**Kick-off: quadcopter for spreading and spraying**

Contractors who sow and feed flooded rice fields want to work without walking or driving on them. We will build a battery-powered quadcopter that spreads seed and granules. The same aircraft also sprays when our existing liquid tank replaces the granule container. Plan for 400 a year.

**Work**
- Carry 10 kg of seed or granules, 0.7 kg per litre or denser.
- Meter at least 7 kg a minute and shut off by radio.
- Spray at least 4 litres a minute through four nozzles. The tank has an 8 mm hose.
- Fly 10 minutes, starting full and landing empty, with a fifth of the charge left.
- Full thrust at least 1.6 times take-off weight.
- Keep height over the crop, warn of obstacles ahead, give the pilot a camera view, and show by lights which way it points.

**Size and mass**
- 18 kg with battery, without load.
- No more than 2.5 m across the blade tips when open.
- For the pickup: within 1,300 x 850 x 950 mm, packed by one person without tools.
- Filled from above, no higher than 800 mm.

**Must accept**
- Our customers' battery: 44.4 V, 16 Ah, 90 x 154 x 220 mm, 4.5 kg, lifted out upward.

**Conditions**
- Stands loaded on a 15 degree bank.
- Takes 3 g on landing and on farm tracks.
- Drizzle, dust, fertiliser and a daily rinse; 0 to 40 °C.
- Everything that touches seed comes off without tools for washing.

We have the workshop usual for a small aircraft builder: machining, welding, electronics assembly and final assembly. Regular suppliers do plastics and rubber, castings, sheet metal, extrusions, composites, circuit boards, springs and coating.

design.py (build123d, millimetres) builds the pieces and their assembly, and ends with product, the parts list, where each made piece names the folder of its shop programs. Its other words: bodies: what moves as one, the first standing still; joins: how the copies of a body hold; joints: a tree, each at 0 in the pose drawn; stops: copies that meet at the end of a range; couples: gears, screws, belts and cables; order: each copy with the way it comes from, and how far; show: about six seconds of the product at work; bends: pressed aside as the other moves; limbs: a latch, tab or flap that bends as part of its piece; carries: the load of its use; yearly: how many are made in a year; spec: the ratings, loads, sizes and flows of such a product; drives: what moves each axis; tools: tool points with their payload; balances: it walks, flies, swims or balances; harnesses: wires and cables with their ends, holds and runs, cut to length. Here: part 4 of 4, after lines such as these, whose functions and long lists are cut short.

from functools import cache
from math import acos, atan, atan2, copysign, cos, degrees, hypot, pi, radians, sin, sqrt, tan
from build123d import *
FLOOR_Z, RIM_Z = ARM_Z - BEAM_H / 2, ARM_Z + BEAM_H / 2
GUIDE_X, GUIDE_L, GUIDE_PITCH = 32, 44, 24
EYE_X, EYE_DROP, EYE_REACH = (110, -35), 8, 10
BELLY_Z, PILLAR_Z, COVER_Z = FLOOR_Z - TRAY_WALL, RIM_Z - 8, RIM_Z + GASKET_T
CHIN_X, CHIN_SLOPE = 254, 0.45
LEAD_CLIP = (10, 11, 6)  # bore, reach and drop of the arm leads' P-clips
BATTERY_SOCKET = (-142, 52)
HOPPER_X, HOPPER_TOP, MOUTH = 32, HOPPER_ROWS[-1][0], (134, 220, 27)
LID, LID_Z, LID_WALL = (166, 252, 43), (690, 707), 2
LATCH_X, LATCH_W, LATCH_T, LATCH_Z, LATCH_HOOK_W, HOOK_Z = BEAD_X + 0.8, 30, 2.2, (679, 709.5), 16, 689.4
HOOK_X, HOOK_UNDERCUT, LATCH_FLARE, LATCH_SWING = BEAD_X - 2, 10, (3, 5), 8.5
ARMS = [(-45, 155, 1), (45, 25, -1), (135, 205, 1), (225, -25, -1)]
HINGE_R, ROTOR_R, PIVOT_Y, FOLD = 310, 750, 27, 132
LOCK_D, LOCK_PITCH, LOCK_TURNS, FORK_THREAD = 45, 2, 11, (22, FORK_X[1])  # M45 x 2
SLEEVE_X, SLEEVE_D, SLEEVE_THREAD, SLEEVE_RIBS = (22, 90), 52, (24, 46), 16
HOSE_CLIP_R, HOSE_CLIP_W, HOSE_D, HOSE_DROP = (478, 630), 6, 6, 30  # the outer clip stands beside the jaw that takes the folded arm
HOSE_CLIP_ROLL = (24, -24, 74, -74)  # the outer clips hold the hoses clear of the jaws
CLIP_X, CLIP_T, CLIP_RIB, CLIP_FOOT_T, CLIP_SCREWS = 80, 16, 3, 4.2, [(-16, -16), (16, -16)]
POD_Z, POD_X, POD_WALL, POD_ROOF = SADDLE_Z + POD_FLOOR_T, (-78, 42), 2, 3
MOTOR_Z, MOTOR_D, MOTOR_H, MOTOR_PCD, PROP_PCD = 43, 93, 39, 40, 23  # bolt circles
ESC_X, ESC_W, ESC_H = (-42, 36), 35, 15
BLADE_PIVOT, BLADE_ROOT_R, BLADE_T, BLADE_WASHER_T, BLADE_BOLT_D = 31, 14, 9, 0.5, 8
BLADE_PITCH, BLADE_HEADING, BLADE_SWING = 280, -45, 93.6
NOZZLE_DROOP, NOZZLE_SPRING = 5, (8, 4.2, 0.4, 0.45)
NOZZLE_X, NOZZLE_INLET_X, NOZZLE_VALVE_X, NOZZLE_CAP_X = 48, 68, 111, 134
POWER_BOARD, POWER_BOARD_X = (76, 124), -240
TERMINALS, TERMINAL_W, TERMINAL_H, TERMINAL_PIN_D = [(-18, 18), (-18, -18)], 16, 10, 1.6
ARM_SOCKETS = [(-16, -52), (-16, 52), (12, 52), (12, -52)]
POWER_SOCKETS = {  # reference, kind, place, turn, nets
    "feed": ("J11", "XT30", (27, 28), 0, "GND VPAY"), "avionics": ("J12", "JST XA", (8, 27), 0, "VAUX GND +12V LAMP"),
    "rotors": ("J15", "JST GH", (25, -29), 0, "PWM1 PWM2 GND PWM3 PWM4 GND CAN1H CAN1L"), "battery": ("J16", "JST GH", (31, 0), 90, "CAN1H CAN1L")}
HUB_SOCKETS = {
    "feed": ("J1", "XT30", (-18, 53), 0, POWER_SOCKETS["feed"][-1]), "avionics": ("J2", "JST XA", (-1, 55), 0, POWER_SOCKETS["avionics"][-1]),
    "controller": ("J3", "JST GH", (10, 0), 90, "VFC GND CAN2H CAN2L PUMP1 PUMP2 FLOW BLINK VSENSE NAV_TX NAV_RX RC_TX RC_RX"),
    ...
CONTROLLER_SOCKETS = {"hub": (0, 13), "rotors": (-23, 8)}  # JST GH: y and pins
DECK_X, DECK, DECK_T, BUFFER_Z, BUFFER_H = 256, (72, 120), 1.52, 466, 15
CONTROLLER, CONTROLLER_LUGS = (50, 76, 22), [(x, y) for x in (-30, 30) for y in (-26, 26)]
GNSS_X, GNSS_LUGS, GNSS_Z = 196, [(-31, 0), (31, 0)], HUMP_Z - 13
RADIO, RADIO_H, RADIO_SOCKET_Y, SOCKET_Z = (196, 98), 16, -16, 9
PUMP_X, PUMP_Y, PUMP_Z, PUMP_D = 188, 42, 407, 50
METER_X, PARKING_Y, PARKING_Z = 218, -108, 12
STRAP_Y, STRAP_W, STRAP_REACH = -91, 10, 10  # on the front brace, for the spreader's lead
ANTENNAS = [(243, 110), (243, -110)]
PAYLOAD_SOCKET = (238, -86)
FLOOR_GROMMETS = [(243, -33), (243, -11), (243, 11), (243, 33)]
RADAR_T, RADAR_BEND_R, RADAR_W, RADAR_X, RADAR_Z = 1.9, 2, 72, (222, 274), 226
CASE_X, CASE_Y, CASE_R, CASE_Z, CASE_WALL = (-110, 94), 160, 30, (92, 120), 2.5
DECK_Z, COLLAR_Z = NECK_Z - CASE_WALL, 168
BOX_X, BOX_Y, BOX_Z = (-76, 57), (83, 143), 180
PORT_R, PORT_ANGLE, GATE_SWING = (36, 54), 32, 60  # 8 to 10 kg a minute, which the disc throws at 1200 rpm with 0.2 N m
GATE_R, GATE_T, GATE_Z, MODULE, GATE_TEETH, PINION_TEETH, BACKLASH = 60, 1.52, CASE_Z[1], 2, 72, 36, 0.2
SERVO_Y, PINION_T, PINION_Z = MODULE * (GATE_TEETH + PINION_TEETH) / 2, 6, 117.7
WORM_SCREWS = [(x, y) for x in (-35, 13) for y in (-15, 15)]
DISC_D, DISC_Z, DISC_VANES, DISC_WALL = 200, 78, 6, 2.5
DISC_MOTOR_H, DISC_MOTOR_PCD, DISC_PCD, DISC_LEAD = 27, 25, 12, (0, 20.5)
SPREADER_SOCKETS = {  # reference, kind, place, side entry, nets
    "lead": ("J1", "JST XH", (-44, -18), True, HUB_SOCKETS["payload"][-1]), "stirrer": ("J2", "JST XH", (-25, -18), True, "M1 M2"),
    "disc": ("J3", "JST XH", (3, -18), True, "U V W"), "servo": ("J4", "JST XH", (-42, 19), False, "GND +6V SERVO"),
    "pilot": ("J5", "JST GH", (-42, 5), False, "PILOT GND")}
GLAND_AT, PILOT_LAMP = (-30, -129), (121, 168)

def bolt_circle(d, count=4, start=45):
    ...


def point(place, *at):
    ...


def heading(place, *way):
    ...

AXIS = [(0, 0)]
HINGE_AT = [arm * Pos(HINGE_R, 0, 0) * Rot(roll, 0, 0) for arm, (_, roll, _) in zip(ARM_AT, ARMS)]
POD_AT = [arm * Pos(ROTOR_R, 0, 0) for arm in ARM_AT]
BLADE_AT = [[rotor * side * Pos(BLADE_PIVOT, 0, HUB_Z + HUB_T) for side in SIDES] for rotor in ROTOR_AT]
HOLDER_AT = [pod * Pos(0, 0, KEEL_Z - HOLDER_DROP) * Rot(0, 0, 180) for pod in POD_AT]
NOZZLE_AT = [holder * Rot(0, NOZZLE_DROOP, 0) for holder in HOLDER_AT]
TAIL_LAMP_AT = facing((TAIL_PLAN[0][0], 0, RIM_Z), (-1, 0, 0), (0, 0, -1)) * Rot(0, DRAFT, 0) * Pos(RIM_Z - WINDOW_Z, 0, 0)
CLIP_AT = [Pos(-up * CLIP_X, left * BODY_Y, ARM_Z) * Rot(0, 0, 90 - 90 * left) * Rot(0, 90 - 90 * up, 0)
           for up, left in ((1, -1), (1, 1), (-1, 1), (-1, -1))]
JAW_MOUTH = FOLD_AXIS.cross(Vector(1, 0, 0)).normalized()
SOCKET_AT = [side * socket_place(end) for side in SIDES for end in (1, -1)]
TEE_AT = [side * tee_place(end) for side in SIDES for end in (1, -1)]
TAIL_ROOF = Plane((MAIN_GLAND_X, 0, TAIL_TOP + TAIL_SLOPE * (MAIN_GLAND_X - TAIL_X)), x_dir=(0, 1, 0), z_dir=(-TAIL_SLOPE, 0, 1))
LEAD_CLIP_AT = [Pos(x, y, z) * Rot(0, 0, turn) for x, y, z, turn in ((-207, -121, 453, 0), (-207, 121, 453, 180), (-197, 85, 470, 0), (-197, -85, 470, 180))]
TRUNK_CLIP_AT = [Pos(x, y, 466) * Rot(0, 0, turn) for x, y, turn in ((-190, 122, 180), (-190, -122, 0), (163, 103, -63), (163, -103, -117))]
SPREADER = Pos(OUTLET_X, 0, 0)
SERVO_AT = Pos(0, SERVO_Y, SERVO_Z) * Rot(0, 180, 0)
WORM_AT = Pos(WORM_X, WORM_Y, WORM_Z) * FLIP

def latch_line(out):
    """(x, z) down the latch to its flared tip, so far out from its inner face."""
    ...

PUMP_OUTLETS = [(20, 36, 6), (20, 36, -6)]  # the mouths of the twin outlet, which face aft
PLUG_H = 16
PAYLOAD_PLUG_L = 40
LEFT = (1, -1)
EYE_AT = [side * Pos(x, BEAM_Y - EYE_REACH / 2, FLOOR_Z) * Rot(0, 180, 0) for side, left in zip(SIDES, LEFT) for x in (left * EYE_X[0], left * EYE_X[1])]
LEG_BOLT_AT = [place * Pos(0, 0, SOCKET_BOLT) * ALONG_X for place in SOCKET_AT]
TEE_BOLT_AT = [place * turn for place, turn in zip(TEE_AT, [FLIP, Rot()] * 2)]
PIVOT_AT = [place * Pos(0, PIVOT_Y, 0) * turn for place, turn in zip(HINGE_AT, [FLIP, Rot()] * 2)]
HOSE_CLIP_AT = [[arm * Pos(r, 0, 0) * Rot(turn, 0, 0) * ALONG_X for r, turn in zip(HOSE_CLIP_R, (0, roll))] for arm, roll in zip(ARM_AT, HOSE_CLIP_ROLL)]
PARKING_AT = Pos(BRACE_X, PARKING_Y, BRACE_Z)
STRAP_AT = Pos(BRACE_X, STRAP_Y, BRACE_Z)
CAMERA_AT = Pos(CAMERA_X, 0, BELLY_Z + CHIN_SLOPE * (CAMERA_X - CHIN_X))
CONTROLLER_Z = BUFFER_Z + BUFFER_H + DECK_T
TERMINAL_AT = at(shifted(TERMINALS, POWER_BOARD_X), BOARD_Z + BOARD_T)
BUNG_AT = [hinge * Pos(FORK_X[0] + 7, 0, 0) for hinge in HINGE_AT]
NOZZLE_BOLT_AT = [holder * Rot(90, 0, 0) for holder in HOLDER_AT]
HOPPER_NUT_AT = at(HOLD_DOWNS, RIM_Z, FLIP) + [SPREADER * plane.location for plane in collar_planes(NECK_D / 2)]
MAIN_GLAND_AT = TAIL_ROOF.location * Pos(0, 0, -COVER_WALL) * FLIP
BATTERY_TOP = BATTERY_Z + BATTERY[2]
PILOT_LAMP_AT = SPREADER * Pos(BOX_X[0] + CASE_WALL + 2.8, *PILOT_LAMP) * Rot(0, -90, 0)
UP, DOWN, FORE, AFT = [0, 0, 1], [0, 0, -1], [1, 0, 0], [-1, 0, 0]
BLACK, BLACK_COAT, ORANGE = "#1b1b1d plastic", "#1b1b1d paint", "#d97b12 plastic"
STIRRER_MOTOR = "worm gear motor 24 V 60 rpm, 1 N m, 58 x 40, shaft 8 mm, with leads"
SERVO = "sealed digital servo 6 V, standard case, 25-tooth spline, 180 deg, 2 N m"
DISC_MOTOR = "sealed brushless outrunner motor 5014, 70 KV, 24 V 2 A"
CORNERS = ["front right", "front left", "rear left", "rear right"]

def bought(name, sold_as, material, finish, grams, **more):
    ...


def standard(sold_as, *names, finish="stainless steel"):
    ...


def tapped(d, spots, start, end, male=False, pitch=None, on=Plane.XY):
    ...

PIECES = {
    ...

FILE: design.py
    **bought("Lead bung", "slit EPDM cable bung 35 x 10, for a lead of 10", "rubber EPDM", "black rubber", 4.6, flexible=True),
    **bought("Bezel seal", "self-adhesive closed-cell EPDM foam tape 5 x 3", "foam", "black foam", 0.4),
    **bought("Floor grommet", "EPDM grommet 12 x 8 x 3", "rubber EPDM", "black rubber", 1, flexible=True),
    **bought("Jaw bumper", "stick-on rubber bumper 8 x 2.2", "rubber", "black rubber", 0.12),
    **bought("Gland nut", "gland lock nut M12 x 1.5", "PA6", BLACK, 0.5, threads=tapped(12, AXIS, 0, 3, pitch=1.5)),
    **bought("Lip seal", "shaft seal 10 x 16 x 4", "rubber NBR", "black rubber", 1),
    **bought("Stirrer washer", "large washer 4.3 x 12 x 1", "stainless steel", "stainless steel", 0.8),
    **bought("Pulley", "timing pulley HTD 3M, 24 teeth, 9 mm belt, bore 8", "aluminium 6061", "aluminium", 14.3, threads=tapped(4, [(0, 3.75)], 4, 8, on=Plane.YZ)),
    **bought("Belt", "timing belt round-tooth 3 mm, 9 wide, endless, 300 long, 100 teeth", "rubber", "black rubber", 5.9, flexible=True),
    **bought("Stirrer motor", STIRRER_MOTOR, "zinc alloy", "zinc alloy", 390, threads=tapped(4, WORM_SCREWS, 0, -7)),
    **bought("Stirrer motor shaft", STIRRER_MOTOR, "steel", "steel", 18),
    **bought("Servo case", SERVO, "PA6-GF30", BLACK, 58.8),
    **bought("Servo output", SERVO, "brass", "brass", 1.2, threads=tapped(3, AXIS, 15.4, 9)),
    **bought("Disc motor base", DISC_MOTOR, "aluminium", "black anodised", 100, threads=tapped(3, bolt_circle(DISC_MOTOR_PCD), 0, 4)),
    **bought("Disc motor bell", DISC_MOTOR, "aluminium", "black anodised", 78, threads=tapped(3, bolt_circle(DISC_PCD), DISC_MOTOR_H, DISC_MOTOR_H - 4.2)),
    **standard("GLAND M12", "Gland", finish=BLACK), **standard("LED 5", "Pilot lamp", finish="#4f7dff plastic"),
    **standard("BEARING 688", "Bearing outer ring", "Bearing inner ring"),
    **standard("INSERT M3x5", "Nose insert", "Tail insert", "Servo insert", finish="brass"),
    **standard("ORING 39.5x2", "Lock ring", finish="black rubber"), **standard("ISO2338 4x10", "Pod pin"), **standard("ISO7089 M6", "Blade nut washer"),
    **standard("ISO4762 M3x8", "Cover screw"), **standard("ISO4762 M3x25", "Hub screw"),
    **standard("ISO4762 M4x35", "Clamp screw", finish="black stainless steel"), **standard("ISO4762 M4x20", "Nozzle bolt", finish="black stainless steel"),
    **standard("ISO7380 M3x6", "Board screw", "Deck screw", "Disc motor screw", "Disc screw"),
    **standard("ISO7380 M3x8", "Cradle screw", "Post screw", "Radar screw", "Pinion screw", "Servo screw"),
    **standard("ISO7380 M3x10", "Controller screw", "Radar clip screw"), **standard("ISO7380 M3x12", "Camera screw"),
    **standard("ISO7380 M3x16", "Bezel screw", finish="black stainless steel"),
    **standard("ISO7380 M4x8", "Pump screw", "Motor screw", "Stirrer screw", "Gearbox screw"), **standard("ISO7380 M4x10", "Holder screw"),
    **standard("ISO7380 M4x35", "Socket bolt", "Tee bolt", finish="black stainless steel"),
    **standard("ISO7380 M5x12", "Frame screw"), **standard("ISO7380 M6x10", "Terminal screw"), **standard("ISO7380 M3x5", "Locating screw"),
    **standard("ISO7380 M4x14", "Clip screw", finish="black stainless steel"), **standard("ISO4026 M4x5", "Set screw"),
    **standard("ISO10511 M3", "Bezel nut", "Radar clip nut", "Controller nut"), **standard("ISO7040 M6", "Blade nut"),
    **standard("ISO10511 M4", "Socket bolt nut", "Tee nut", "Nozzle nut", finish="black stainless steel"), **standard("ISO7040 M6", "Pivot nut", finish="black stainless steel"),
    **standard("TAPPING 2.9x6.5", "Spreader board screw"), **standard("TAPPING 2.9x9.5", "Receiver screw", "Lead clip screw"),
    **standard("TAPPING 3.5x9.5", "Plate screw"), **standard("TAPPING 3.5x13", "Case screw"),
}


def some(name, count=1, group=0):
    """The names of one group of copies of a piece."""
    return [f"{name}-{group * count + n + 1}" for n in range(count)]


def each(group, *names):
    return [copy for name in names for copy in (some(*name, group) if isinstance(name, tuple) else some(name, 1, group))]


def put(copies, way, travel=60):
    return {"put": [copies] if isinstance(copies, str) else copies, "from": list(way), "travel": travel}


def group(name, *steps):
    return {"group": name, "steps": list(steps)}


STUBS = ["Right stub-1", "Left stub-1", "Left stub-2", "Right stub-2"]
LENSES = some("Red lens", 2) + some("Green lens", 3)
BLADES = [some(("Clockwise blade", "Anticlockwise blade")[spin > 0], 2, k // 2) for k, (_, _, spin) in enumerate(ARMS)]
BRACE_CLIPS = ["Radar clip-2", "Radar clip-1", "Lead strap-1", "Parking plug-1"]
UNLOCKED, PLUMB = 360 * LOCK_TURNS, 90 - NOZZLE_DROOP
SLEEVE_TRAVEL = HOSE_CLIP_R[0] - HOSE_CLIP_W / 2 - HINGE_R - SLEEVE_X[1]  # off its thread, the sleeve is free as far as the hose clip
STOWED = [(turn - BLADE_HEADING) % 180 for turn, _, _ in ARMS]  # the blades lie along the arm

BODIES = {
    "frame": [],
    "lid": ["Lid-1", "Lid gasket-1"],
    "stirrer": each(0, "Stirrer shaft", "Stirrer hub", "Stirrer", "Stirrer washer", "Stirrer screw", "Pulley", "Set screw", "Bearing spacer", ("Bearing inner ring", 2)),
    "stirrer drive": ["Stirrer motor shaft-1", "Pulley-2", "Set screw-2"],
    "gate": ["Gate-1"],
    "gate pinion": ["Servo output-1", "Gate pinion-1", "Pinion screw-1"],
    "disc": each(0, "Disc motor bell", "Disc", ("Disc screw", 4)),
}
JOINTS = [
    {"name": "stirrer", "type": "hinge", "on": "frame", "moves": "stirrer", "at": point(SPREADER, 0, 0, DECK_Z), "axis": UP},
    {"name": "stirrer drive", "type": "hinge", "on": "frame", "moves": "stirrer drive", "at": point(SPREADER * WORM_AT, 0, 0, 0), "axis": UP},
    {"name": "gate", "type": "hinge", "on": "frame", "moves": "gate", "at": point(SPREADER, 0, 0, GATE_Z), "axis": UP, "range": [0, GATE_SWING]},
    {"name": "gate pinion", "type": "hinge", "on": "frame", "moves": "gate pinion", "at": point(SPREADER, 0, SERVO_Y, PINION_Z), "axis": UP},
    {"name": "disc", "type": "hinge", "on": "frame", "moves": "disc", "at": point(SPREADER, 0, 0, DISC_Z), "axis": UP},
    {"name": "lid", "type": "slide", "on": "frame", "moves": "lid", "at": [HOPPER_X, 0, HOPPER_TOP], "axis": UP, "range": [0, 60],
     "comes_out": True, "holds_by": "hand", "after": {"front latch": LATCH_SWING, "rear latch": LATCH_SWING}},  # shut, its latches hold it
]
LATCH_ROOT_Z, LATCH_TIP_X = LID_Z[1] - 0.5, latch_line(LATCH_T)[-1][0]
LIMBS = [{"name": name, "of": "Lid-1", "box": [[near, -LATCH_W / 2 - 1, LATCH_Z[0] - 1], [far, LATCH_W / 2 + 1, LATCH_ROOT_Z]],
          "at": [HOPPER_X + end * (LATCH_X + LATCH_T / 2), 0, LATCH_ROOT_Z], "axis": [0, -end, 0], "range": [0, LATCH_SWING]}
         for name, end, near, far in (("front latch", 1, HOOK_X - 0.5, LATCH_TIP_X + 1), ("rear latch", -1, -LATCH_TIP_X - 1, 0.5 - HOOK_X))]
STOPS = []
DRIVES = [
    {"joint": "stirrer", "by": ["Stirrer motor-1", "Stirrer motor shaft-1"], "rated": 0.9, "peak": 0.95, "speed": 360},
    {"joint": "gate", "by": ["Servo case-1", "Servo output-1"], "rated": 1, "peak": 2.8, "speed": 130},
    {"joint": "disc", "by": ["Disc motor base-1", "Disc motor bell-1"], "rated": 0.22, "peak": 0.26, "speed": 7200},
]
JOINS = [
    *[[stub, f"{stub.split()[0]} beam-1", "weld"] for stub in STUBS],  # TIG
    *[[web, f"{side} beam-1", "weld"] for web in some("Cross web", 2) for side in ("Left", "Right")],  # TIG all round, dressed flush above and below
    *[[nut, f"{STUBS[k].split()[0]} beam-1", "crimp"] for k in range(4) for nut in some("Rivet nut", 2, k)],  # pulled up behind the wall
    *[[f"Eye rivet-{k + 1}", held, "stake"] for k, side in enumerate(("Left", "Left", "Right", "Right"))
      for held in (f"Hose eye-{k + 1}", f"{side} beam-1")],  # upset by its mandrel
    *[[*each(k, "Leg socket", "Leg plate"), "weld"] for k in range(4)],  # TIG
    *[[f"Foot pad-{k + 1}", f"Leg-{k // 2 + 1}", "press"] for k in range(4)],
    *[[f"Brace-{brace}", f"{hand} tee half-{tee}", "glue"] for brace, tee in ((1, 1), (2, 2), (2, 3), (1, 4)) for hand in ("Left", "Right")],
    *[[copy, "Nose tray-1", "press"] for copy in some("Nose insert", 12)],  # all inserts are knurled and set hot
    *[[copy, "Tail tray-1", "press"] for copy in some("Tail insert", 12)],
    *[[copy, "Spreader housing-1", "press"] for copy in each(0, ("Servo insert", 4), ("Bearing outer ring", 2), "Lip seal")],
    *[[copy, "Brace-1", "glue" if copy == "Lead strap-1" else "clamp"] for copy in BRACE_CLIPS],  # the strap is self-adhesive
    *[[copy, "Power board-1", "solder"] for copy in some("Power terminal", 2)],
    *[["Flow meter-1", pump, "press"] for pump in ("Left pump-1", "Right pump-1")],  # push-in fittings with collet and O-ring
    *[[copy, "Hopper-1", "crimp"] for copy in some("Hopper nut", 4)],  # pulled up behind the wall
    *[[copy, "Spreader housing-1", "glue"] for copy in some("Gate wiper", 2)],  # self-adhesive
    *[[copy, "Tail tray-1", "glue"] for copy in (*some("Tail gasket", 2), LENSES[4], "Lamp board-6")],
    *[[board, lens, "glue"] for board, lens in zip(some("Lamp board", 5), LENSES)],  # a bead of silicone
    ["Nose gasket-1", "Nose tray-1", "glue"], ["Case gasket-1", "Spreader case-1", "glue"], ["Lid gasket-1", "Lid-1", "glue"],  # self-adhesive
    ["Deck gasket-1", "Battery cradle-1", "glue"], ["Bezel seal-1", "Tail bezel-1", "glue"],
    ["Tail window-1", "Tail bezel-1", "glue"], ["Radio-1", "Nose tray-1", "glue"], ["Pilot lamp-1", "Spreader housing-1", "glue"],
    ["Battery-1", "Battery cradle-1", "snap"],  # the pack's own sprung catches, pressed in through the cradle's windows
    ["Battery plug-1", "Battery-1", "press"],  # held by its sprung contacts
]
for k, corner in enumerate(CORNERS):
    fold, lock, rotor, lance = (f"{corner} {part}" for part in ("arm", "lock", "rotor", "nozzle"))
    BODIES[fold] = [LENSES[k], *each(k, "Tube end", "Arm tube", ("Hose clip", 2), "Pod saddle", "Pod cap", "Pod floor", "Pod housing", ("Clamp screw", 4),
                                     "Speed controller", "Motor base", "Motor stator", ("Motor bearing", 2), ("Motor screw", 4), "Lamp board",
                                     ("Tube rivet", 2), "Lock ring", "Pod pin", "Nozzle holder", ("Holder screw", 2), "Nozzle bolt", "Nozzle spring", "Nozzle nut")]
    BODIES[lance] = each(k, "Nozzle rod", "Nozzle body", "Nozzle cap", "Nozzle pin")
    BODIES[lock] = each(k, "Lock sleeve")
    BODIES[rotor] = each(k, "Motor bell", "Magnet ring", "Blade hub", "Hub plate", ("Hub screw", 4), ("Blade bolt", 2), ("Blade nut", 2),
                         ("Blade nut washer", 2), ("Blade spring", 2), ("Blade washer", 4))
    JOINTS += [
        {"name": fold, "type": "hinge", "on": "frame", "moves": fold, "at": point(HINGE_AT[k], 0, PIVOT_Y, 0), "axis": heading(HINGE_AT[k], 0, 0, 1),
         "range": [0, FOLD], "after": {f"{lock}.turn": UNLOCKED, rotor: STOWED[k]},
         "holds_by": each(k, "Lock sleeve", "Hinge fork")},  # open, the sleeve holds it; folded, the jaw's bumpers do
        {"name": lock, "type": "turn-slide", "on": fold, "moves": lock, "at": point(HINGE_AT[k], SLEEVE_THREAD[0], 0, 0), "axis": heading(HINGE_AT[k], 1, 0, 0),
         "range": {"turn": [0, 360 * SLEEVE_TRAVEL / LOCK_PITCH], "slide": [0, SLEEVE_TRAVEL]}, "holds_by": each(k, "Lock ring", "Lock sleeve")},
        {"name": lance, "type": "hinge", "on": fold, "moves": lance, "at": point(HOLDER_AT[k], 0, 0, 0), "axis": heading(HOLDER_AT[k], 0, 1, 0),
         "range": [0, PLUMB], "holds_by": each(k, "Nozzle holder", "Nozzle rod")},
        {"name": rotor, "type": "hinge", "on": fold, "moves": rotor, "at": point(POD_AT[k], 0, 0, MOTOR_Z + MOTOR_H / 2), "axis": UP},
    ]
    STOPS += [{"joint": fold, "at": FOLD, "between": each(k, "Arm tube", "Arm clip")}, {"joint": fold, "at": 0, "between": each(k, "Tube end", "Hinge fork")},
              {"joint": f"{lock}.slide", "at": 0, "between": each(k, "Lock sleeve", "Tube end")},
              {"joint": f"{lock}.slide", "at": SLEEVE_TRAVEL, "between": [f"Lock sleeve-{k + 1}", f"Hose clip-{2 * k + 1}"]},
              *[{"joint": lance, "at": end, "between": each(k, "Nozzle rod", "Nozzle holder")} for end in (0, PLUMB)]]
    DRIVES.append({"joint": rotor, "by": each(k, "Motor base", "Motor bell"), "rated": 2.8, "peak": 5, "speed": 25800})
    for n, blade in enumerate(BLADES[k]):
        name = f"{corner} blade {n + 1}"
        BODIES[name] = [blade]
        JOINTS.append({"name": name, "type": "hinge", "on": rotor, "moves": name, "at": point(BLADE_AT[k][n], 0, 0, BLADE_T / 2), "axis": UP,
                       "range": [-BLADE_SWING, BLADE_SWING], "holds_by": [f"Blade washer-{4 * k + 2 * n + 1}", blade]})
    JOINS += [[*each(k, "Arm tube", "Tube end"), "glue"], [f"Hinge fork-{k + 1}", STUBS[k], "glue"],  # epoxy
              [LENSES[k], f"Arm tube-{k + 1}", "glue"], [*each(k, "Speed controller", "Pod floor"), "glue"],
              [*each(k, "Pod pin", "Pod cap"), "press"], [*each(k, "Lead bung", "Hinge fork"), "press"], [*each(k, "Nozzle pin", "Nozzle rod"), "press"],
              *[[bumper, f"Arm clip-{k + 1}", "glue"] for bumper in some("Jaw bumper", 2, k)],
              *[[clip, f"Arm tube-{k + 1}", "press"] for clip in some("Hose clip", 2, k)]]


def leg_steps(side):
    steps = [{"put": each(side, "Leg")}, {"put": some("Foot pad", 2, side), "along": f"Leg-{side + 1}"}]
    for k in (2 * side, 2 * side + 1):
        up = heading(SOCKET_AT[k], 0, 0, -1)
        steps += [put(each(k, "Left tee half"), heading(TEE_AT[k], *UP)), put(each(k, "Right tee half"), heading(TEE_AT[k], *DOWN)),
                  put(each(k, "Tee bolt"), heading(TEE_BOLT_AT[k], *UP)), put(each(k, "Tee nut"), heading(TEE_BOLT_AT[k], *DOWN), 20),
                  group(f"socket {k + 1}", {"put": each(k, "Leg plate")}, put(each(k, "Leg socket"), DOWN)), put(f"@socket {k + 1}", up),
                  put(each(k, "Socket bolt"), heading(LEG_BOLT_AT[k], *UP)), put(each(k, "Socket bolt nut"), heading(LEG_BOLT_AT[k], *DOWN), 20)]
    return steps


def frame_steps():
    """Welded and coated as one, then fitted out."""
    steps = [{"put": ["Left beam-1"]}, put(some("Cross web", 2), [0, -1, 0]), put("Right beam-1", [0, -1, 0]),
             put(some("Left stub", 2), [0, 1, 0]), put(some("Right stub", 2), [0, -1, 0])]
    for side, arms in enumerate(((1, 2), (0, 3))):
        out, inward = [0, LEFT[side], 0], [0, -LEFT[side], 0]
        steps += [put(some("Slot grommet", 4, side), inward), put(each(side, "Hopper guide"), inward), put(some("Guide rivet", 2, side), inward),
                  put(some("Hose eye", 2, side), DOWN), put(some("Eye rivet", 2, side), DOWN)]
        for k in arms:  # the locating screws clock the fork while its epoxy cures
            steps += [put(some("Rivet nut", 2, k), out, 20), put(each(k, "Hinge fork"), heading(HINGE_AT[k], *FORE)),
                      put(some("Locating screw", 2, k), heading(HINGE_AT[k], 0, 1, 0), 20), put(each(k, "Lead bung"), heading(HINGE_AT[k], *FORE), 110)]
        for k in arms:
            steps += [put(each(k, "Arm clip"), out, 150), put(some("Clip screw", 2, k), out, 20), put(some("Jaw bumper", 2, k), heading(CLIP_AT[k], *JAW_MOUTH), 20)]
    return steps


def arm_steps(k):
    out, nozzle, name = heading(POD_AT[k], *FORE), heading(NOZZLE_AT[k], *FORE), CORNERS[k]
    bolt_head, bolt_tip = heading(NOZZLE_BOLT_AT[k], *UP), heading(NOZZLE_BOLT_AT[k], *DOWN)
    motor = group(f"{name} motor", {"put": each(k, "Pod housing")},
                  put(each(k, "Motor base", "Motor stator", ("Motor bearing", 2), "Motor bell", "Magnet ring"), UP), put(some("Motor screw", 4, k), DOWN))
    arm = group(f"{name} arm", {"put": each(k, "Arm tube")}, put(each(k, "Tube end"), heading(POD_AT[k], *AFT)),
                *[put(rivet, heading(HINGE_AT[k], *way), 20) for rivet, way in zip(some("Tube rivet", 2, k), (UP, DOWN))],
                put(each(k, "Lock ring"), out, 500), put(each(k, "Lock sleeve"), out, 500),
                *[put(clip, out, 350) for clip in some("Hose clip", 2, k)],
                put(each(k, "Pod saddle"), UP), put(each(k, "Pod floor"), UP), put(each(k, "Speed controller"), UP), motor, put(f"@{name} motor", UP),
                group(f"{name} cap", {"put": each(k, "Pod cap")}, put(each(k, "Pod pin"), DOWN, 20)), put(f"@{name} cap", DOWN),
                put(some("Clamp screw", 4, k), DOWN),  # 1 N m: the pin, not the clamp's squeeze, keeps the pod upright
                put(each(k, "Lamp board"), out), put(LENSES[k], out), put(each(k, "Nozzle holder"), DOWN), put(some("Holder screw", 2, k), DOWN),
                group(f"{name} nozzle", {"put": each(k, "Nozzle rod")}, put(each(k, "Nozzle body", "Nozzle cap"), nozzle), put(each(k, "Nozzle pin"), bolt_head, 30)),
                put(f"@{name} nozzle", DOWN),
                put(each(k, "Nozzle bolt"), bolt_head), put(each(k, "Nozzle spring"), bolt_tip, 20), put(each(k, "Nozzle nut"), bolt_tip, 20))
    return [arm, put(f"@{name} arm", out, 80), put(each(k, "Pivot bolt"), heading(PIVOT_AT[k], *UP)), put(each(k, "Pivot nut"), heading(PIVOT_AT[k], *DOWN), 20)]


def propeller_steps(k):
    washers = some("Blade washer", 4, k)
    propeller = group(f"{CORNERS[k]} propeller", {"put": each(k, "Blade hub")}, put(some("Blade bolt", 2, k), DOWN), put(some("Blade spring", 2, k), UP),
                      put(washers[0::2], UP), put(BLADES[k], UP), put(washers[1::2], UP),
                      put(each(k, "Hub plate"), UP), put(some("Blade nut washer", 2, k), UP, 20), put(some("Blade nut", 2, k), UP, 20))
    return [propeller, put(f"@{CORNERS[k]} propeller", UP), put(some("Hub screw", 4, k), UP)]


NOSE_STEPS = group(
    "nose", {"put": ["Nose tray-1"]}, put(some("Nose insert", 12), UP), put(some("Trunk clip", 2, 1), UP), put(some("Lead clip screw", 2, 3), UP),
    put(some("Floor grommet", 4), UP),
    put(some("Antenna", 2), DOWN), put(some("Antenna nut", 2), UP), put("Payload socket-1", DOWN), put("Socket nut-1", UP),
    group("pumps", {"put": ["Flow meter-1"]}, put("Left pump-1", [0, 1, 0]), put("Right pump-1", [0, -1, 0])), put("@pumps", DOWN, 150), put(some("Pump screw", 8), UP),
    put("Camera-1", DOWN), put(some("Camera screw", 2), UP), put("Radio-1", UP), put("Hub board-1", UP), put(some("Board screw", 4), UP),
    put(some("Damper", 4), UP),
    group("controller", {"put": ["Controller deck-1"]}, put("Flight controller-1", UP), put(some("Controller screw", 4), UP), put(some("Controller nut", 4), DOWN, 20)),
    put("@controller", UP), put(some("Deck screw", 4), UP))
TAIL_OUT = heading(TAIL_LAMP_AT, *UP)
TAIL_STEPS = group(
    "tail", {"put": ["Tail tray-1"]}, put(some("Tail insert", 12), UP), put(each(0, ("Lead clip", 4), ("Trunk clip", 2)), UP), put(some("Lead clip screw", 6), UP),
    put("Lamp board-5", DOWN), put(LENSES[4], DOWN),
    put("Lamp board-6", TAIL_OUT), put("Tail bezel-1", TAIL_OUT), put("Tail window-1", TAIL_OUT), put("Bezel seal-1", TAIL_OUT),
    put(some("Bezel screw", 2), TAIL_OUT), put(some("Bezel nut", 2), heading(TAIL_LAMP_AT, *DOWN), 20),
    group("power board", {"put": ["Power board-1"]}, put(some("Power terminal", 2), UP)),  # preheated, and soldered from below
    put("@power board", UP), put(some("Board screw", 4, 1), UP), put(some("Terminal washer", 2), UP), put(some("Terminal screw", 2), UP))
RADAR_STEPS = group(
    "radars", {"put": ["Radar bracket-1"]}, put("Front radar-1", FORE), put(some("Radar screw", 2), AFT),
    group("height radar", {"put": ["Height radar-1"]}, put(some("Radar post", 3), UP)), put("@height radar", DOWN), put(some("Post screw", 3), UP))
HOPPER_STEPS = group("hopper", {"put": ["Hopper-1"]}, *[put(nut, heading(place, *UP), 20) for nut, place in zip(some("Hopper nut", 4), HOPPER_NUT_AT)])
SPREADER_STEPS = group(
    "spreader", {"put": ["Spreader housing-1"]}, put(some("Servo insert", 4), DOWN), put("Gland-1", UP), put("Gland nut-1", DOWN, 70),
    {"put": ["Pilot lamp-1"], "path": [[15, 0, 0], [0, 0, -70]]},
    put(each(0, "Bearing outer ring", "Bearing inner ring"), DOWN), put("Bearing spacer-1", UP),
    put(each(1, "Bearing outer ring", "Bearing inner ring"), UP), put("Lip seal-1", UP),
    put("Stirrer shaft-1", DOWN), put("Stirrer hub-1", UP), put("Stirrer-1", UP), put("Stirrer washer-1", UP), put("Stirrer screw-1", UP),
    put(some("Gate wiper", 2), DOWN), put("Gate-1", DOWN), put(some("Servo post", 4), DOWN, 70), put(["Servo case-1", "Servo output-1"], DOWN), put(some("Servo screw", 4), DOWN),
    put("Gate pinion-1", DOWN), put("Pinion screw-1", DOWN),
    group("stirrer motor", {"put": ["Motor plate-1"]}, put(["Stirrer motor-1", "Stirrer motor shaft-1"], UP), put(some("Gearbox screw", 4), DOWN)),
    put("@stirrer motor", DOWN), put(some("Plate screw", 3), DOWN), put(some("Pulley", 2), DOWN), put(some("Set screw", 2), FORE, 10),
    {"put": ["Belt-1"], "in_place": "wound"},  # endless; it goes on together with the two pulleys
    group("case", {"put": ["Spreader case-1"]}, put("Case gasket-1", UP), put(["Disc motor base-1", "Disc motor bell-1"], DOWN), put(some("Disc motor screw", 4), UP),
          put("Spreader board-1", UP), put(some("Spreader board screw", 4), UP)),
    put("@case", DOWN), put(some("Case screw", 6), DOWN), put("Disc-1", DOWN), put(some("Disc screw", 4), DOWN))
ORDER = [  # screws that go into metal without a lock nut take medium thread locker
    *leg_steps(0), put(some("Brace", 2), [0, -1, 0]), *[put(clip, [0, -1, 0], 250) for clip in BRACE_CLIPS],
    group("right leg", *leg_steps(1)), put("@right leg", [0, -1, 0]),
    RADAR_STEPS, put("@radars", DOWN, 100), put(some("Radar clip screw", 2), UP), put(some("Radar clip nut", 2), DOWN, 8),
    NOSE_STEPS, put("@nose", UP, 200), TAIL_STEPS, put("@tail", UP, 200), group("frame", *frame_steps()), put("@frame", UP, 250), put(some("Frame screw", 8), UP, 70),
    *[step for k in range(4) for step in arm_steps(k)],
    put("Battery cradle-1", UP, 300), put(some("Cradle screw", 4), UP), put(["Nose gasket-1", "Deck gasket-1", *some("Tail gasket", 2)], UP),
    group("nose cover", {"put": ["Nose cover-1"]}, put("Satellite receiver-1", DOWN, 100), put(some("Receiver screw", 2), DOWN, 100)), put("@nose cover", UP, 150),
    group("tail cover", {"put": ["Tail cover-1"]}, put("Main gland-1", -TAIL_ROOF.z_dir), put("Main gland nut-1", TAIL_ROOF.z_dir)),
    put("@tail cover", UP, 200), put(some("Cover screw", 8), UP, 100),
    HOPPER_STEPS, {"put": ["@hopper"], "path": [[0, 0, 233], [3.5, 0, 0], [0, 0, 270]]}, put(some("Hopper screw", 2), DOWN, 70),
    SPREADER_STEPS, put("@spreader", DOWN, 220), put("Collar screw-1", FORE, 20), put("Collar screw-2", AFT, 20), put("Payload plug-1", DOWN, 30),
    *[step for k in range(4) for step in propeller_steps(k)],
    group("lid", {"put": ["Lid-1"]}, put("Lid gasket-1", DOWN)), put("@lid", UP), put("Battery-1", UP, 400), put("Battery plug-1", UP),
]

SPIN = {f"{corner} rotor": spin for corner, (_, _, spin) in zip(CORNERS, ARMS)}
SHOW = [
    {"move": {**{rotor: 1080 * spin for rotor, spin in SPIN.items()}, "gate": GATE_SWING, "stirrer": 360, "disc": 1080}, "seconds": 1.5, "steady": True},
    {"move": {**{rotor: 2160 * spin + stowed for (rotor, spin), stowed in zip(SPIN.items(), STOWED)}, "gate": 0, "stirrer": 720, "disc": 2160}, "seconds": 1.5, "steady": True},
    {"move": {f"{corner} nozzle": PLUMB for corner in CORNERS}, "seconds": 0.6},
    {"move": {**{f"{corner} nozzle": 0 for corner in CORNERS}, **{f"{corner} lock.turn": UNLOCKED for corner in CORNERS}}, "seconds": 0.8},
    {"move": {f"{corner} arm": FOLD for corner in CORNERS[:2]}, "seconds": 1.2},
    {"move": {f"{corner} arm": FOLD for corner in CORNERS[2:]}, "seconds": 1.2},
]

# ---------------------------------------------------------------- wiring inside
# Rails:  VBAT, 44.4 V (50.4 charged), 90 A in the loaded hover, 240 A for seconds at full thrust: battery to the power board.
#         VAUX, fused 4 A on the power board: only the hub board's three 12 V 1 A converters, each behind 1 A.
#           VFC, 12 V 0.8 A, from two of them through diodes: controller, radio and, through 5 V, satellite receiver.
#           +12V, 0.6 A, from the third: all that has a lead outside (radars, camera, flow meter) and the tail lamps.
#         VPAY, fused 8 A on the power board: on the hub board 2 A for each pump, and 3 A for the spreader (1.4 A at work, 2.3 A jammed).
#           24 V, 6 V and 3.3 V: spreader board to its motors, its servo and its own controller.
# Rotors: each has its speed controller in the pod, which also feeds the arm's lamp. The throttle is a PWM line for each, in screened cable.
# CAN1 has the speed controllers and the battery's management board, which reports current, cells and heat, and in flight only warns.
# CAN2 has the radars and the spreader. Both run at 250 kbit/s, which bears their stubs.
# Disc, stirrer, gate: DRV10983, DRV8870 and a servo output on the spreader board, reached by the spreader lead.
# Bungs shut the arms' cable ways, the floor grommets are sealed with silicone, the trays drain, and the boards are varnished.
# Pumps: drivers of their own, with a PWM line each.  The pilot's stop switch disarms all drives by radio.

HARNESSES = []
COLOURS = {**dict.fromkeys("VAUX VPAY VFC VPUMP1 VPUMP2 VSPREAD +12V +6V +5V PILOT M1".split(), "red"), **dict.fromkeys("GND M2 LAMP U".split(), "black"),
           **dict.fromkeys("CAN1H CAN2H V".split(), "yellow"), "CAN1L": "green", "CAN2L": "green", "W": "blue"}


def end_on(copy, by, place, at, out, **more):
    return {"on": copy, "by": by, "at": point(place, *at), "out": heading(place, *out), **more}


def lead(copy, at, out, place=Pos(), **more):
    return end_on(copy, "lead", place, at, out, **more)


def socket(board, ref, **more):
    return {"board": board, "ref": ref, **more}


def harness(name, after, ends, runs, holds=None, **conductors):
    HARNESSES.append({"name": name, "after": after, "ends": ends, "holds": holds or {}, "runs": runs, **conductors})


def straight(nets, size, amps, start="a", end="b"):
    """Pin to pin; the first two carry the supply, and a dash is an empty way."""
    return [[net, f"{start}.{pin + 1}", f"{end}.{pin + 1}", f"{size} {COLOURS.get(net, 'white')} silicone", amps if pin < 2 or net == "W" else 0.05]
            for pin, net in enumerate(nets.split()) if net != "-"]


def cable(kind, d, start, end, nets, amps=0.02, first=1):
    """Pin to pin, from pin first at its start; the first two cores carry the amps."""
    cores = [[net, str(pin + first), str(pin + 1), COLOURS.get(net, "white"), amps if pin < 2 else 0.02] for pin, net in enumerate(nets.split())]
    return {"kind": kind, "d": d, "from": start, "to": end, "cores": cores}


def link(name, after, a, b, way, nets, size="AWG26", amps=0.2, holds=None, **cover):
    harness(name, after, {"a": a, "b": b}, [{"via": ["a", *way, "b"], **cover}], holds, wires=straight(nets, size, amps))


def hub_link(name, after, a, way, **more):
    ref, *_, nets = HUB_SOCKETS[name]
    link(f"{name.capitalize()} lead", after, a, socket("Hub board-1", ref, keyed="labelled sleeve"), way, nets, **more)


def held_by(copy, place, reach, drop):
    return {"by": copy, "at": point(place, 0, reach, drop), "along": heading(place, *FORE)}


for k, corner in enumerate(CORNERS):
    pod, hinge, name, controller = POD_AT[k], HINGE_AT[k], corner.capitalize(), f"Speed controller-{k + 1}"
    left, front = (1 if "left" in corner else -1), "front" in corner
    through_arm = [point(pod, -110, 0, -9), point(hinge, 250, 0, 9), point(hinge, 170, 0, -9), point(hinge, 100, 0, 0), point(hinge, 10, -6, 0)]
    through_beam = [(152, 152, 463), (110, 143, 459), (GUIDE_X, 145, 460), (-CLIP_X, 143, 464), (-120, 141, 462), (-160, 129, 460)] if front else [(-155, 155, 472), (-149, 130, 474), (-165, 103, 476)]
    harness(f"{name} arm lead", f"Pivot nut-{k + 1}",
            {"esc": lead(controller, (-13, 0, POD_Z), DOWN, pod, row=heading(pod, 0, 1, 0)),
             "power": socket("Power board-1", f"J{k + 3}", keyed="numbered sleeve"), "bus": socket("Power board-1", f"J{k + 7}", keyed="numbered sleeve")},
            [{"via": ["esc", 523, *through_arm, "bung"], "cover": "braid"},
             {"via": ["bung", (145, 424)[front], *[[x, left * y, z] for x, y, z in through_beam], "clip"], "cover": "braid"},
             ["clip", (90, 125)[front], [POWER_BOARD_X + ARM_SOCKETS[k][0], left * 76, 500], "power"],
             ["clip", (85, 110)[front], [POWER_BOARD_X + ARM_SOCKETS[k][0] + 13, left * 56, 480], "bus"]],
            {"bung": held_by(f"Lead bung-{k + 1}", BUNG_AT[k], 0, 0),
             "clip": held_by(f"Lead clip-{k + 1}", LEAD_CLIP_AT[k], *LEAD_CLIP[1:])},
            wires=[["GND", "esc.1", "power.1", "AWG12 black silicone", 23], ["VBAT", "esc.2", "power.2", "AWG12 red silicone", 23]],
            cables=[cable("4x0.08 screened twisted-pair flex cable", 2.8, "esc", "bus", f"PWM{k + 1} GND CAN1H CAN1L", first=3)])
    link(f"{name} phase leads", controller, lead(f"Motor base-{k + 1}", (-44.3, 0, MOTOR_Z + 1), (-1, 0, -0.1), pod, row=heading(pod, 0, 1, 0)),
         end_on(controller, "solder", pod, (ESC_X[0], 0, POD_Z + 4.2), AFT, row=heading(pod, 0, 1, 0)), [86, point(pod, -70, 0, 34)], "U V W", "AWG14", 20)
    link(f"{name} lamp lead", f"Speed controller-{k + 1}", lead(controller, (-3.5, 0, POD_Z), DOWN, pod), socket(f"Lamp board-{k + 1}", "J1"),
         [96, point(pod, 2, 9, -6), point(pod, 14, -9, -6), point(pod, 22, -4, 10)], "+12V LAMP", amps=0.06)
    x, y, z = PUMP_OUTLETS[not front]
    clips = {f"clip {n + 1}": {"by": f"Hose clip-{2 * k + n + 1}", "at": point(place, HOSE_DROP, 0, 0), "along": heading(pod, *FORE)} for n, place in enumerate(HOSE_CLIP_AT[k])}
    eyes = {f"eye {n + 1}": held_by(f"Hose eye-{n + 2 - left}", EYE_AT[n + 1 - left], EYE_REACH, EYE_DROP) for n in range(2)}
    outer = -copysign(1, HOSE_CLIP_ROLL[k])
    to_arm = [400, [160, left * 110, 415], [185, left * 195, 428]] if front else [135, "eye 1", 147, "eye 2", 385, [-140, left * 172, 428]]
    harness(f"{name} hose", f"Pivot nut-{k + 1}",
            {"pump": end_on(f"{corner.split()[1].capitalize()} pump-1", "fitting", Pos(PUMP_X, left * PUMP_Y, PUMP_Z), (x, left * y, z), AFT),
             "nozzle": end_on(f"Nozzle body-{k + 1}", "fitting", NOZZLE_AT[k], (NOZZLE_INLET_X, outer * 16, 0), (0, outer, 0))},
            [["pump", *to_arm, "clip 1", (160, 155)[front], "clip 2", 205, point(pod, -55, -outer * 75, -25), "nozzle"]], clips if front else eyes | clips,
            cables=[{"kind": "clear PU hose", "d": HOSE_D, "from": "pump", "to": "nozzle"}])

harness("Battery lead", "Cradle screw-1",
        {**{pole: end_on(f"Terminal screw-{n + 1}", "ring M6", TERMINAL_AT[n], (0, 0, TERMINAL_H), FORE, row=UP) for n, pole in enumerate(("plus", "minus"))},
         "bus": socket("Power board-1", POWER_SOCKETS["battery"][0], keyed="length"),
         "plug": end_on("Battery-1", "XT90 4", Pos(*BATTERY_SOCKET), (0, 0, BATTERY_TOP + PLUG_H), UP, drawn="Battery plug-1", amps=180, mm2=16,
                        fitted_in_place=True, after="Battery plug-1")},
        [["plus", 74, "fork"], ["minus", 74, "fork"], {"via": ["bus", 55, "fork"], "cover": "twisted"},
         {"via": ["fork", 22, "gland", 160, [-174, 25, 602], "plug"], "cover": "sleeve"}],
        {"fork": {"at": point(MAIN_GLAND_AT, 0, 0, 32), "along": heading(MAIN_GLAND_AT, *DOWN)},
         "gland": {"by": "Main gland-1", "at": point(MAIN_GLAND_AT, 0, 0, 10), "along": heading(MAIN_GLAND_AT, *DOWN), "after": "@tail cover"}},
        wires=[["VBAT", "plug.1", "plus.1", "AWG6 red silicone", 92], ["GND", "plug.2", "minus.1", "AWG6 black silicone", 92],
               *[[net, f"plug.{n + 3}", f"bus.{n + 1}", f"AWG26 {COLOURS[net]} silicone", 0.02] for n, net in enumerate(POWER_SOCKETS["battery"][-1].split())]])


def trunk_clips(side):
    return {name: held_by(f"Trunk clip-{n + 1}", TRUNK_CLIP_AT[n], EYE_REACH, EYE_DROP) for name, n in (("tail", side), ("nose", side + 2))}


def along_beam(left):
    return ["tail", 398, *[[x, left * y, z] for x, y, z in ((-160, 128, 468), (-110, 142, 472), (115, 142, 476), (157, 131, 474))], "nose"]


harness("Trunk", "Frame screw-1",
        {f"{end} {name}": socket(board, sockets[name][0]) for name in ("feed", "avionics")
         for end, board, sockets in (("power", "Power board-1", POWER_SOCKETS), ("hub", "Hub board-1", HUB_SOCKETS))},
        [["power feed", 120, [-212, 60, 492], "tail"], ["power avionics", 125, [-214, 55, 486], "tail"], ["nose", 70, "hub feed"], ["nose", 65, "hub avionics"],
         {"via": along_beam(1), "cover": "braid"}], trunk_clips(0),
        wires=[wire for name, size, amps in (("feed", "AWG18", 3.2), ("avionics", "AWG22", 0.45))
               for wire in straight(POWER_SOCKETS[name][-1], size, amps, f"power {name}", f"hub {name}")])


def controller_socket(name):
    y, pins = CONTROLLER_SOCKETS[name]
    return end_on("Flight controller-1", f"JST GH {pins}", Pos(DECK_X, 0, CONTROLLER_Z), (-CONTROLLER[0] / 2, y, SOCKET_Z), AFT, row=[0, 1, 0])


harness("Throttle cable", "Frame screw-5", {"board": socket("Power board-1", POWER_SOCKETS["rotors"][0]), "controller": controller_socket("rotors")},
        [["board", 135, [-220, -60, 488], *along_beam(-1), 115, [192, -55, 486], "controller"]], trunk_clips(1),
        cables=[cable("8x0.08 screened twisted-pair cable", 5, "board", "controller", POWER_SOCKETS["rotors"][-1])])
link("Status lamp lead", "Terminal screw-1", socket("Power board-1", "J13", keyed="length"), socket("Lamp board-5", "J1"), [115, [-280, -70, 478]], "+12V LAMP", amps=0.06)
link("Tail lamp lead", "Terminal screw-1", socket("Power board-1", "J14", keyed="length"), socket("Lamp board-6", "J1"), [60], "+12V LAMP", amps=0.06)


def up_through(grommet, aside=0):
    x, y = FLOOR_GROMMETS[grommet]
    return [[x, y + aside, BELLY_Z - 6], [x, y + aside, FLOOR_Z + 8], [x - 18, y + aside, 473]]


NOSE_WIRED = "Deck screw-1"
hub_link("controller", NOSE_WIRED, controller_socket("hub"), [60], amps=0.4)
hub_link("radio", NOSE_WIRED, end_on("Radio-1", "JST GH 5", Pos(*RADIO, FLOOR_Z), (0, RADIO_SOCKET_Y, RADIO_H), UP, row=FORE), [42], amps=0.3)
hub_link("camera", NOSE_WIRED, lead("Camera-1", (0, 0, 0), (-CHIN_SLOPE, 0, 1), CAMERA_AT), [115, [290, 0, 473], [225, 0, 472]], amps=0.12, cover="twisted")
hub_link("payload", NOSE_WIRED, lead("Payload socket-1", (*PAYLOAD_SOCKET, BELLY_Z + 15), UP), [80, [215, -73, 476]], size="AWG22", amps=1.4)
hub_link("receiver", "Nose gasket-1", lead("Satellite receiver-1", (GNSS_X, 0, GNSS_Z - 8), DOWN), [160, [170, 40, 520]], amps=0.05, cover="twisted")
hub_link("flow meter", NOSE_WIRED, lead("Flow meter-1", (METER_X + 12, -8, PUMP_Z + 6), FORE), [110, *up_through(1, -2.2)], amps=0.02)
for name, left, grommet in (("left pump", 1, 3), ("right pump", -1, 0)):
    hub_link(name, NOSE_WIRED, lead(f"{name.capitalize()}-1", (PUMP_X + 44, left * 35, PUMP_Z), FORE), [110, *up_through(grommet)], size="AWG22", amps=0.9, cover="sleeve")
hub_link("front radar", "Frame screw-5", lead("Front radar-1", (RADAR_X[1], 11, RADAR_Z + 57), AFT), [250, [243, 11, 325], *up_through(2)], amps=0.15, cover="sleeve")
hub_link("height radar", "Frame screw-5", lead("Height radar-1", (RADAR_X[0], -20, RADAR_Z + 8), AFT), [305, [200, -20, 270], [238, -12, 370], *up_through(1, 1.6)], amps=0.15, cover="sleeve")
for n, (name, way) in enumerate((("Left", [55, [228, 112, 470]]), ("Right", [275, [225, -90, 495], [212, 0, 505], [222, 70, 490]]))):
    harness(f"{name} antenna cable", NOSE_WIRED,
            {"a": lead(f"Antenna-{n + 1}", (*ANTENNAS[n], BELLY_Z + 10), UP), "b": end_on("Radio-1", "U.FL", Pos(*RADIO, FLOOR_Z), (15, 8 - 16 * n, RADIO_H), UP, exit=FORE)},
            [["a", *way, "b"]], cables=[{"kind": "coax", "d": 1.4, "from": "a", "to": "b"}])
harness("Tank hose", "Frame screw-5",  # parked while the hopper takes the tank's place
        {"a": end_on("Flow meter-1", "fitting", Pos(METER_X, 0, PUMP_Z), (0, 0, -40), DOWN), "b": end_on("Parking plug-1", "fitting", PARKING_AT, (0, 10, PARKING_Z), (0, 1, 0))},
        [["a", 150, "b"]], cables=[{"kind": "clear PU hose", "d": 8, "from": "a", "to": "b"}])


def in_spreader(*spots):
    return [point(SPREADER, *spot) for spot in spots]


def taped(x, d):
    return {"by": "tape", "on": "Spreader housing-1", "at": point(SPREADER, x, -35, DECK_Z - d / 2), "along": [0, 1, 0]}


def spreader_link(name, a, way, after="Belt-1", **more):
    ref, *_, nets = SPREADER_SOCKETS[name]
    link(f"{name.capitalize()} lead", after, a, socket("Spreader board-1", ref, keyed="length"), way, nets, **more)


harness("Spreader lead", "Belt-1",
        {"plug": end_on("Payload socket-1", "M12 4", Pos(*PAYLOAD_SOCKET), (0, 0, BELLY_Z - 4 - PAYLOAD_PLUG_L), DOWN, drawn="Payload plug-1", after="Payload plug-1"),
         "board": socket("Spreader board-1", "J1", fitted_in_place=True)},
        [["plug", 154, [236, -60, 310], "strap", 348, [205, -135, 250], [110, -136, 238], [30, -136, 252], "gland", 185, *in_spreader((-38, -133, 138), (-62, -100, 108)), "deck", 135, "board"]],
        {"strap": {"by": "Lead strap-1", "at": point(STRAP_AT, -STRAP_REACH, 0, 0), "along": [0, -1, 0], "after": "Payload plug-1"}, "deck": taped(-74, 5.2),
         "gland": {"by": "Gland-1", "at": point(SPREADER, *GLAND_AT, BOX_Z + 7), "along": DOWN}},
        cables=[cable("4x0.34 twisted-pair cable", 5.2, "plug", "board", SPREADER_SOCKETS["lead"][-1], 1.4)])
spreader_link("stirrer", lead("Stirrer motor-1", (-92, 0, -16.5), AFT, SPREADER * WORM_AT), [92, *in_spreader((-68, -95, 120)), "deck", 140, *in_spreader((-64, 25, 112), (-42, 60, 108))],
              holds={"deck": taped(-67, 3.3)}, size="AWG22", amps=0.7, cover="twisted")
spreader_link("disc", lead("Disc motor base-1", (*DISC_LEAD, CASE_Z[0]), UP, SPREADER, row=FORE), [70, *in_spreader((-3, 45, 105))], "Spreader board screw-1", size="AWG22", amps=1.6)
spreader_link("servo", lead("Servo case-1", (4, 10, -20), (0, 1, 0), SPREADER * SERVO_AT), [125, *in_spreader((-20, 130, 168), (-50, 130, 160))], size="AWG22", amps=0.8, cover="bonded")
spreader_link("pilot", lead("Pilot lamp-1", (0, 0, -4), DOWN, PILOT_LAMP_AT), [115, *in_spreader((-40, 100, 150))], amps=0.005, cover="twisted")

product = {
    "name": "Agricultural quadcopter with hopper and disc spreader",
    "yearly": 400,
    "pieces": PIECES,
    "bodies": BODIES,
    "joins": JOINS,
    "joints": JOINTS,
    "limbs": LIMBS,
    "stops": STOPS,
    "bends": [[bumper, f"Arm tube-{k + 1}"] for k in range(4) for bumper in some("Jaw bumper", 2, k)],
    "couples": [{"follows": "stirrer drive", "drive": "stirrer", "between": ["Pulley-2", "Pulley-1"], "belt": "Belt-1"},
                {"follows": "gate pinion", "drive": "gate", "ratio": -GATE_TEETH / PINION_TEETH, "between": ["Gate pinion-1", "Gate-1"]},
                *[{"follows": f"{corner} lock.slide", "drive": f"{corner} lock.turn", "ratio": LOCK_PITCH / 360, "between": each(k, "Lock sleeve", "Hinge fork")}
                  for k, corner in enumerate(CORNERS)]],
    "drives": DRIVES,
    "tools": [{"on": "Hopper-1", "at": [HOPPER_X, 0, 430], "payload_kg": 10}],
    "balances": True,
    "carries": [{"on": ["Hopper-1"], "newtons": 100}],
    "harnesses": HARNESSES,
    "order": ORDER,
    "show": SHOW,
    "spec": {"grams": 18000,
             "volts": 44.4, "watts": 3200, "run_hours": 0.17,  # the mean of a flight that starts full and ends empty
             "loads": [{"on": copy, "newtons": 140, "way": UP} for copy in some("Motor base", 4)]},
}
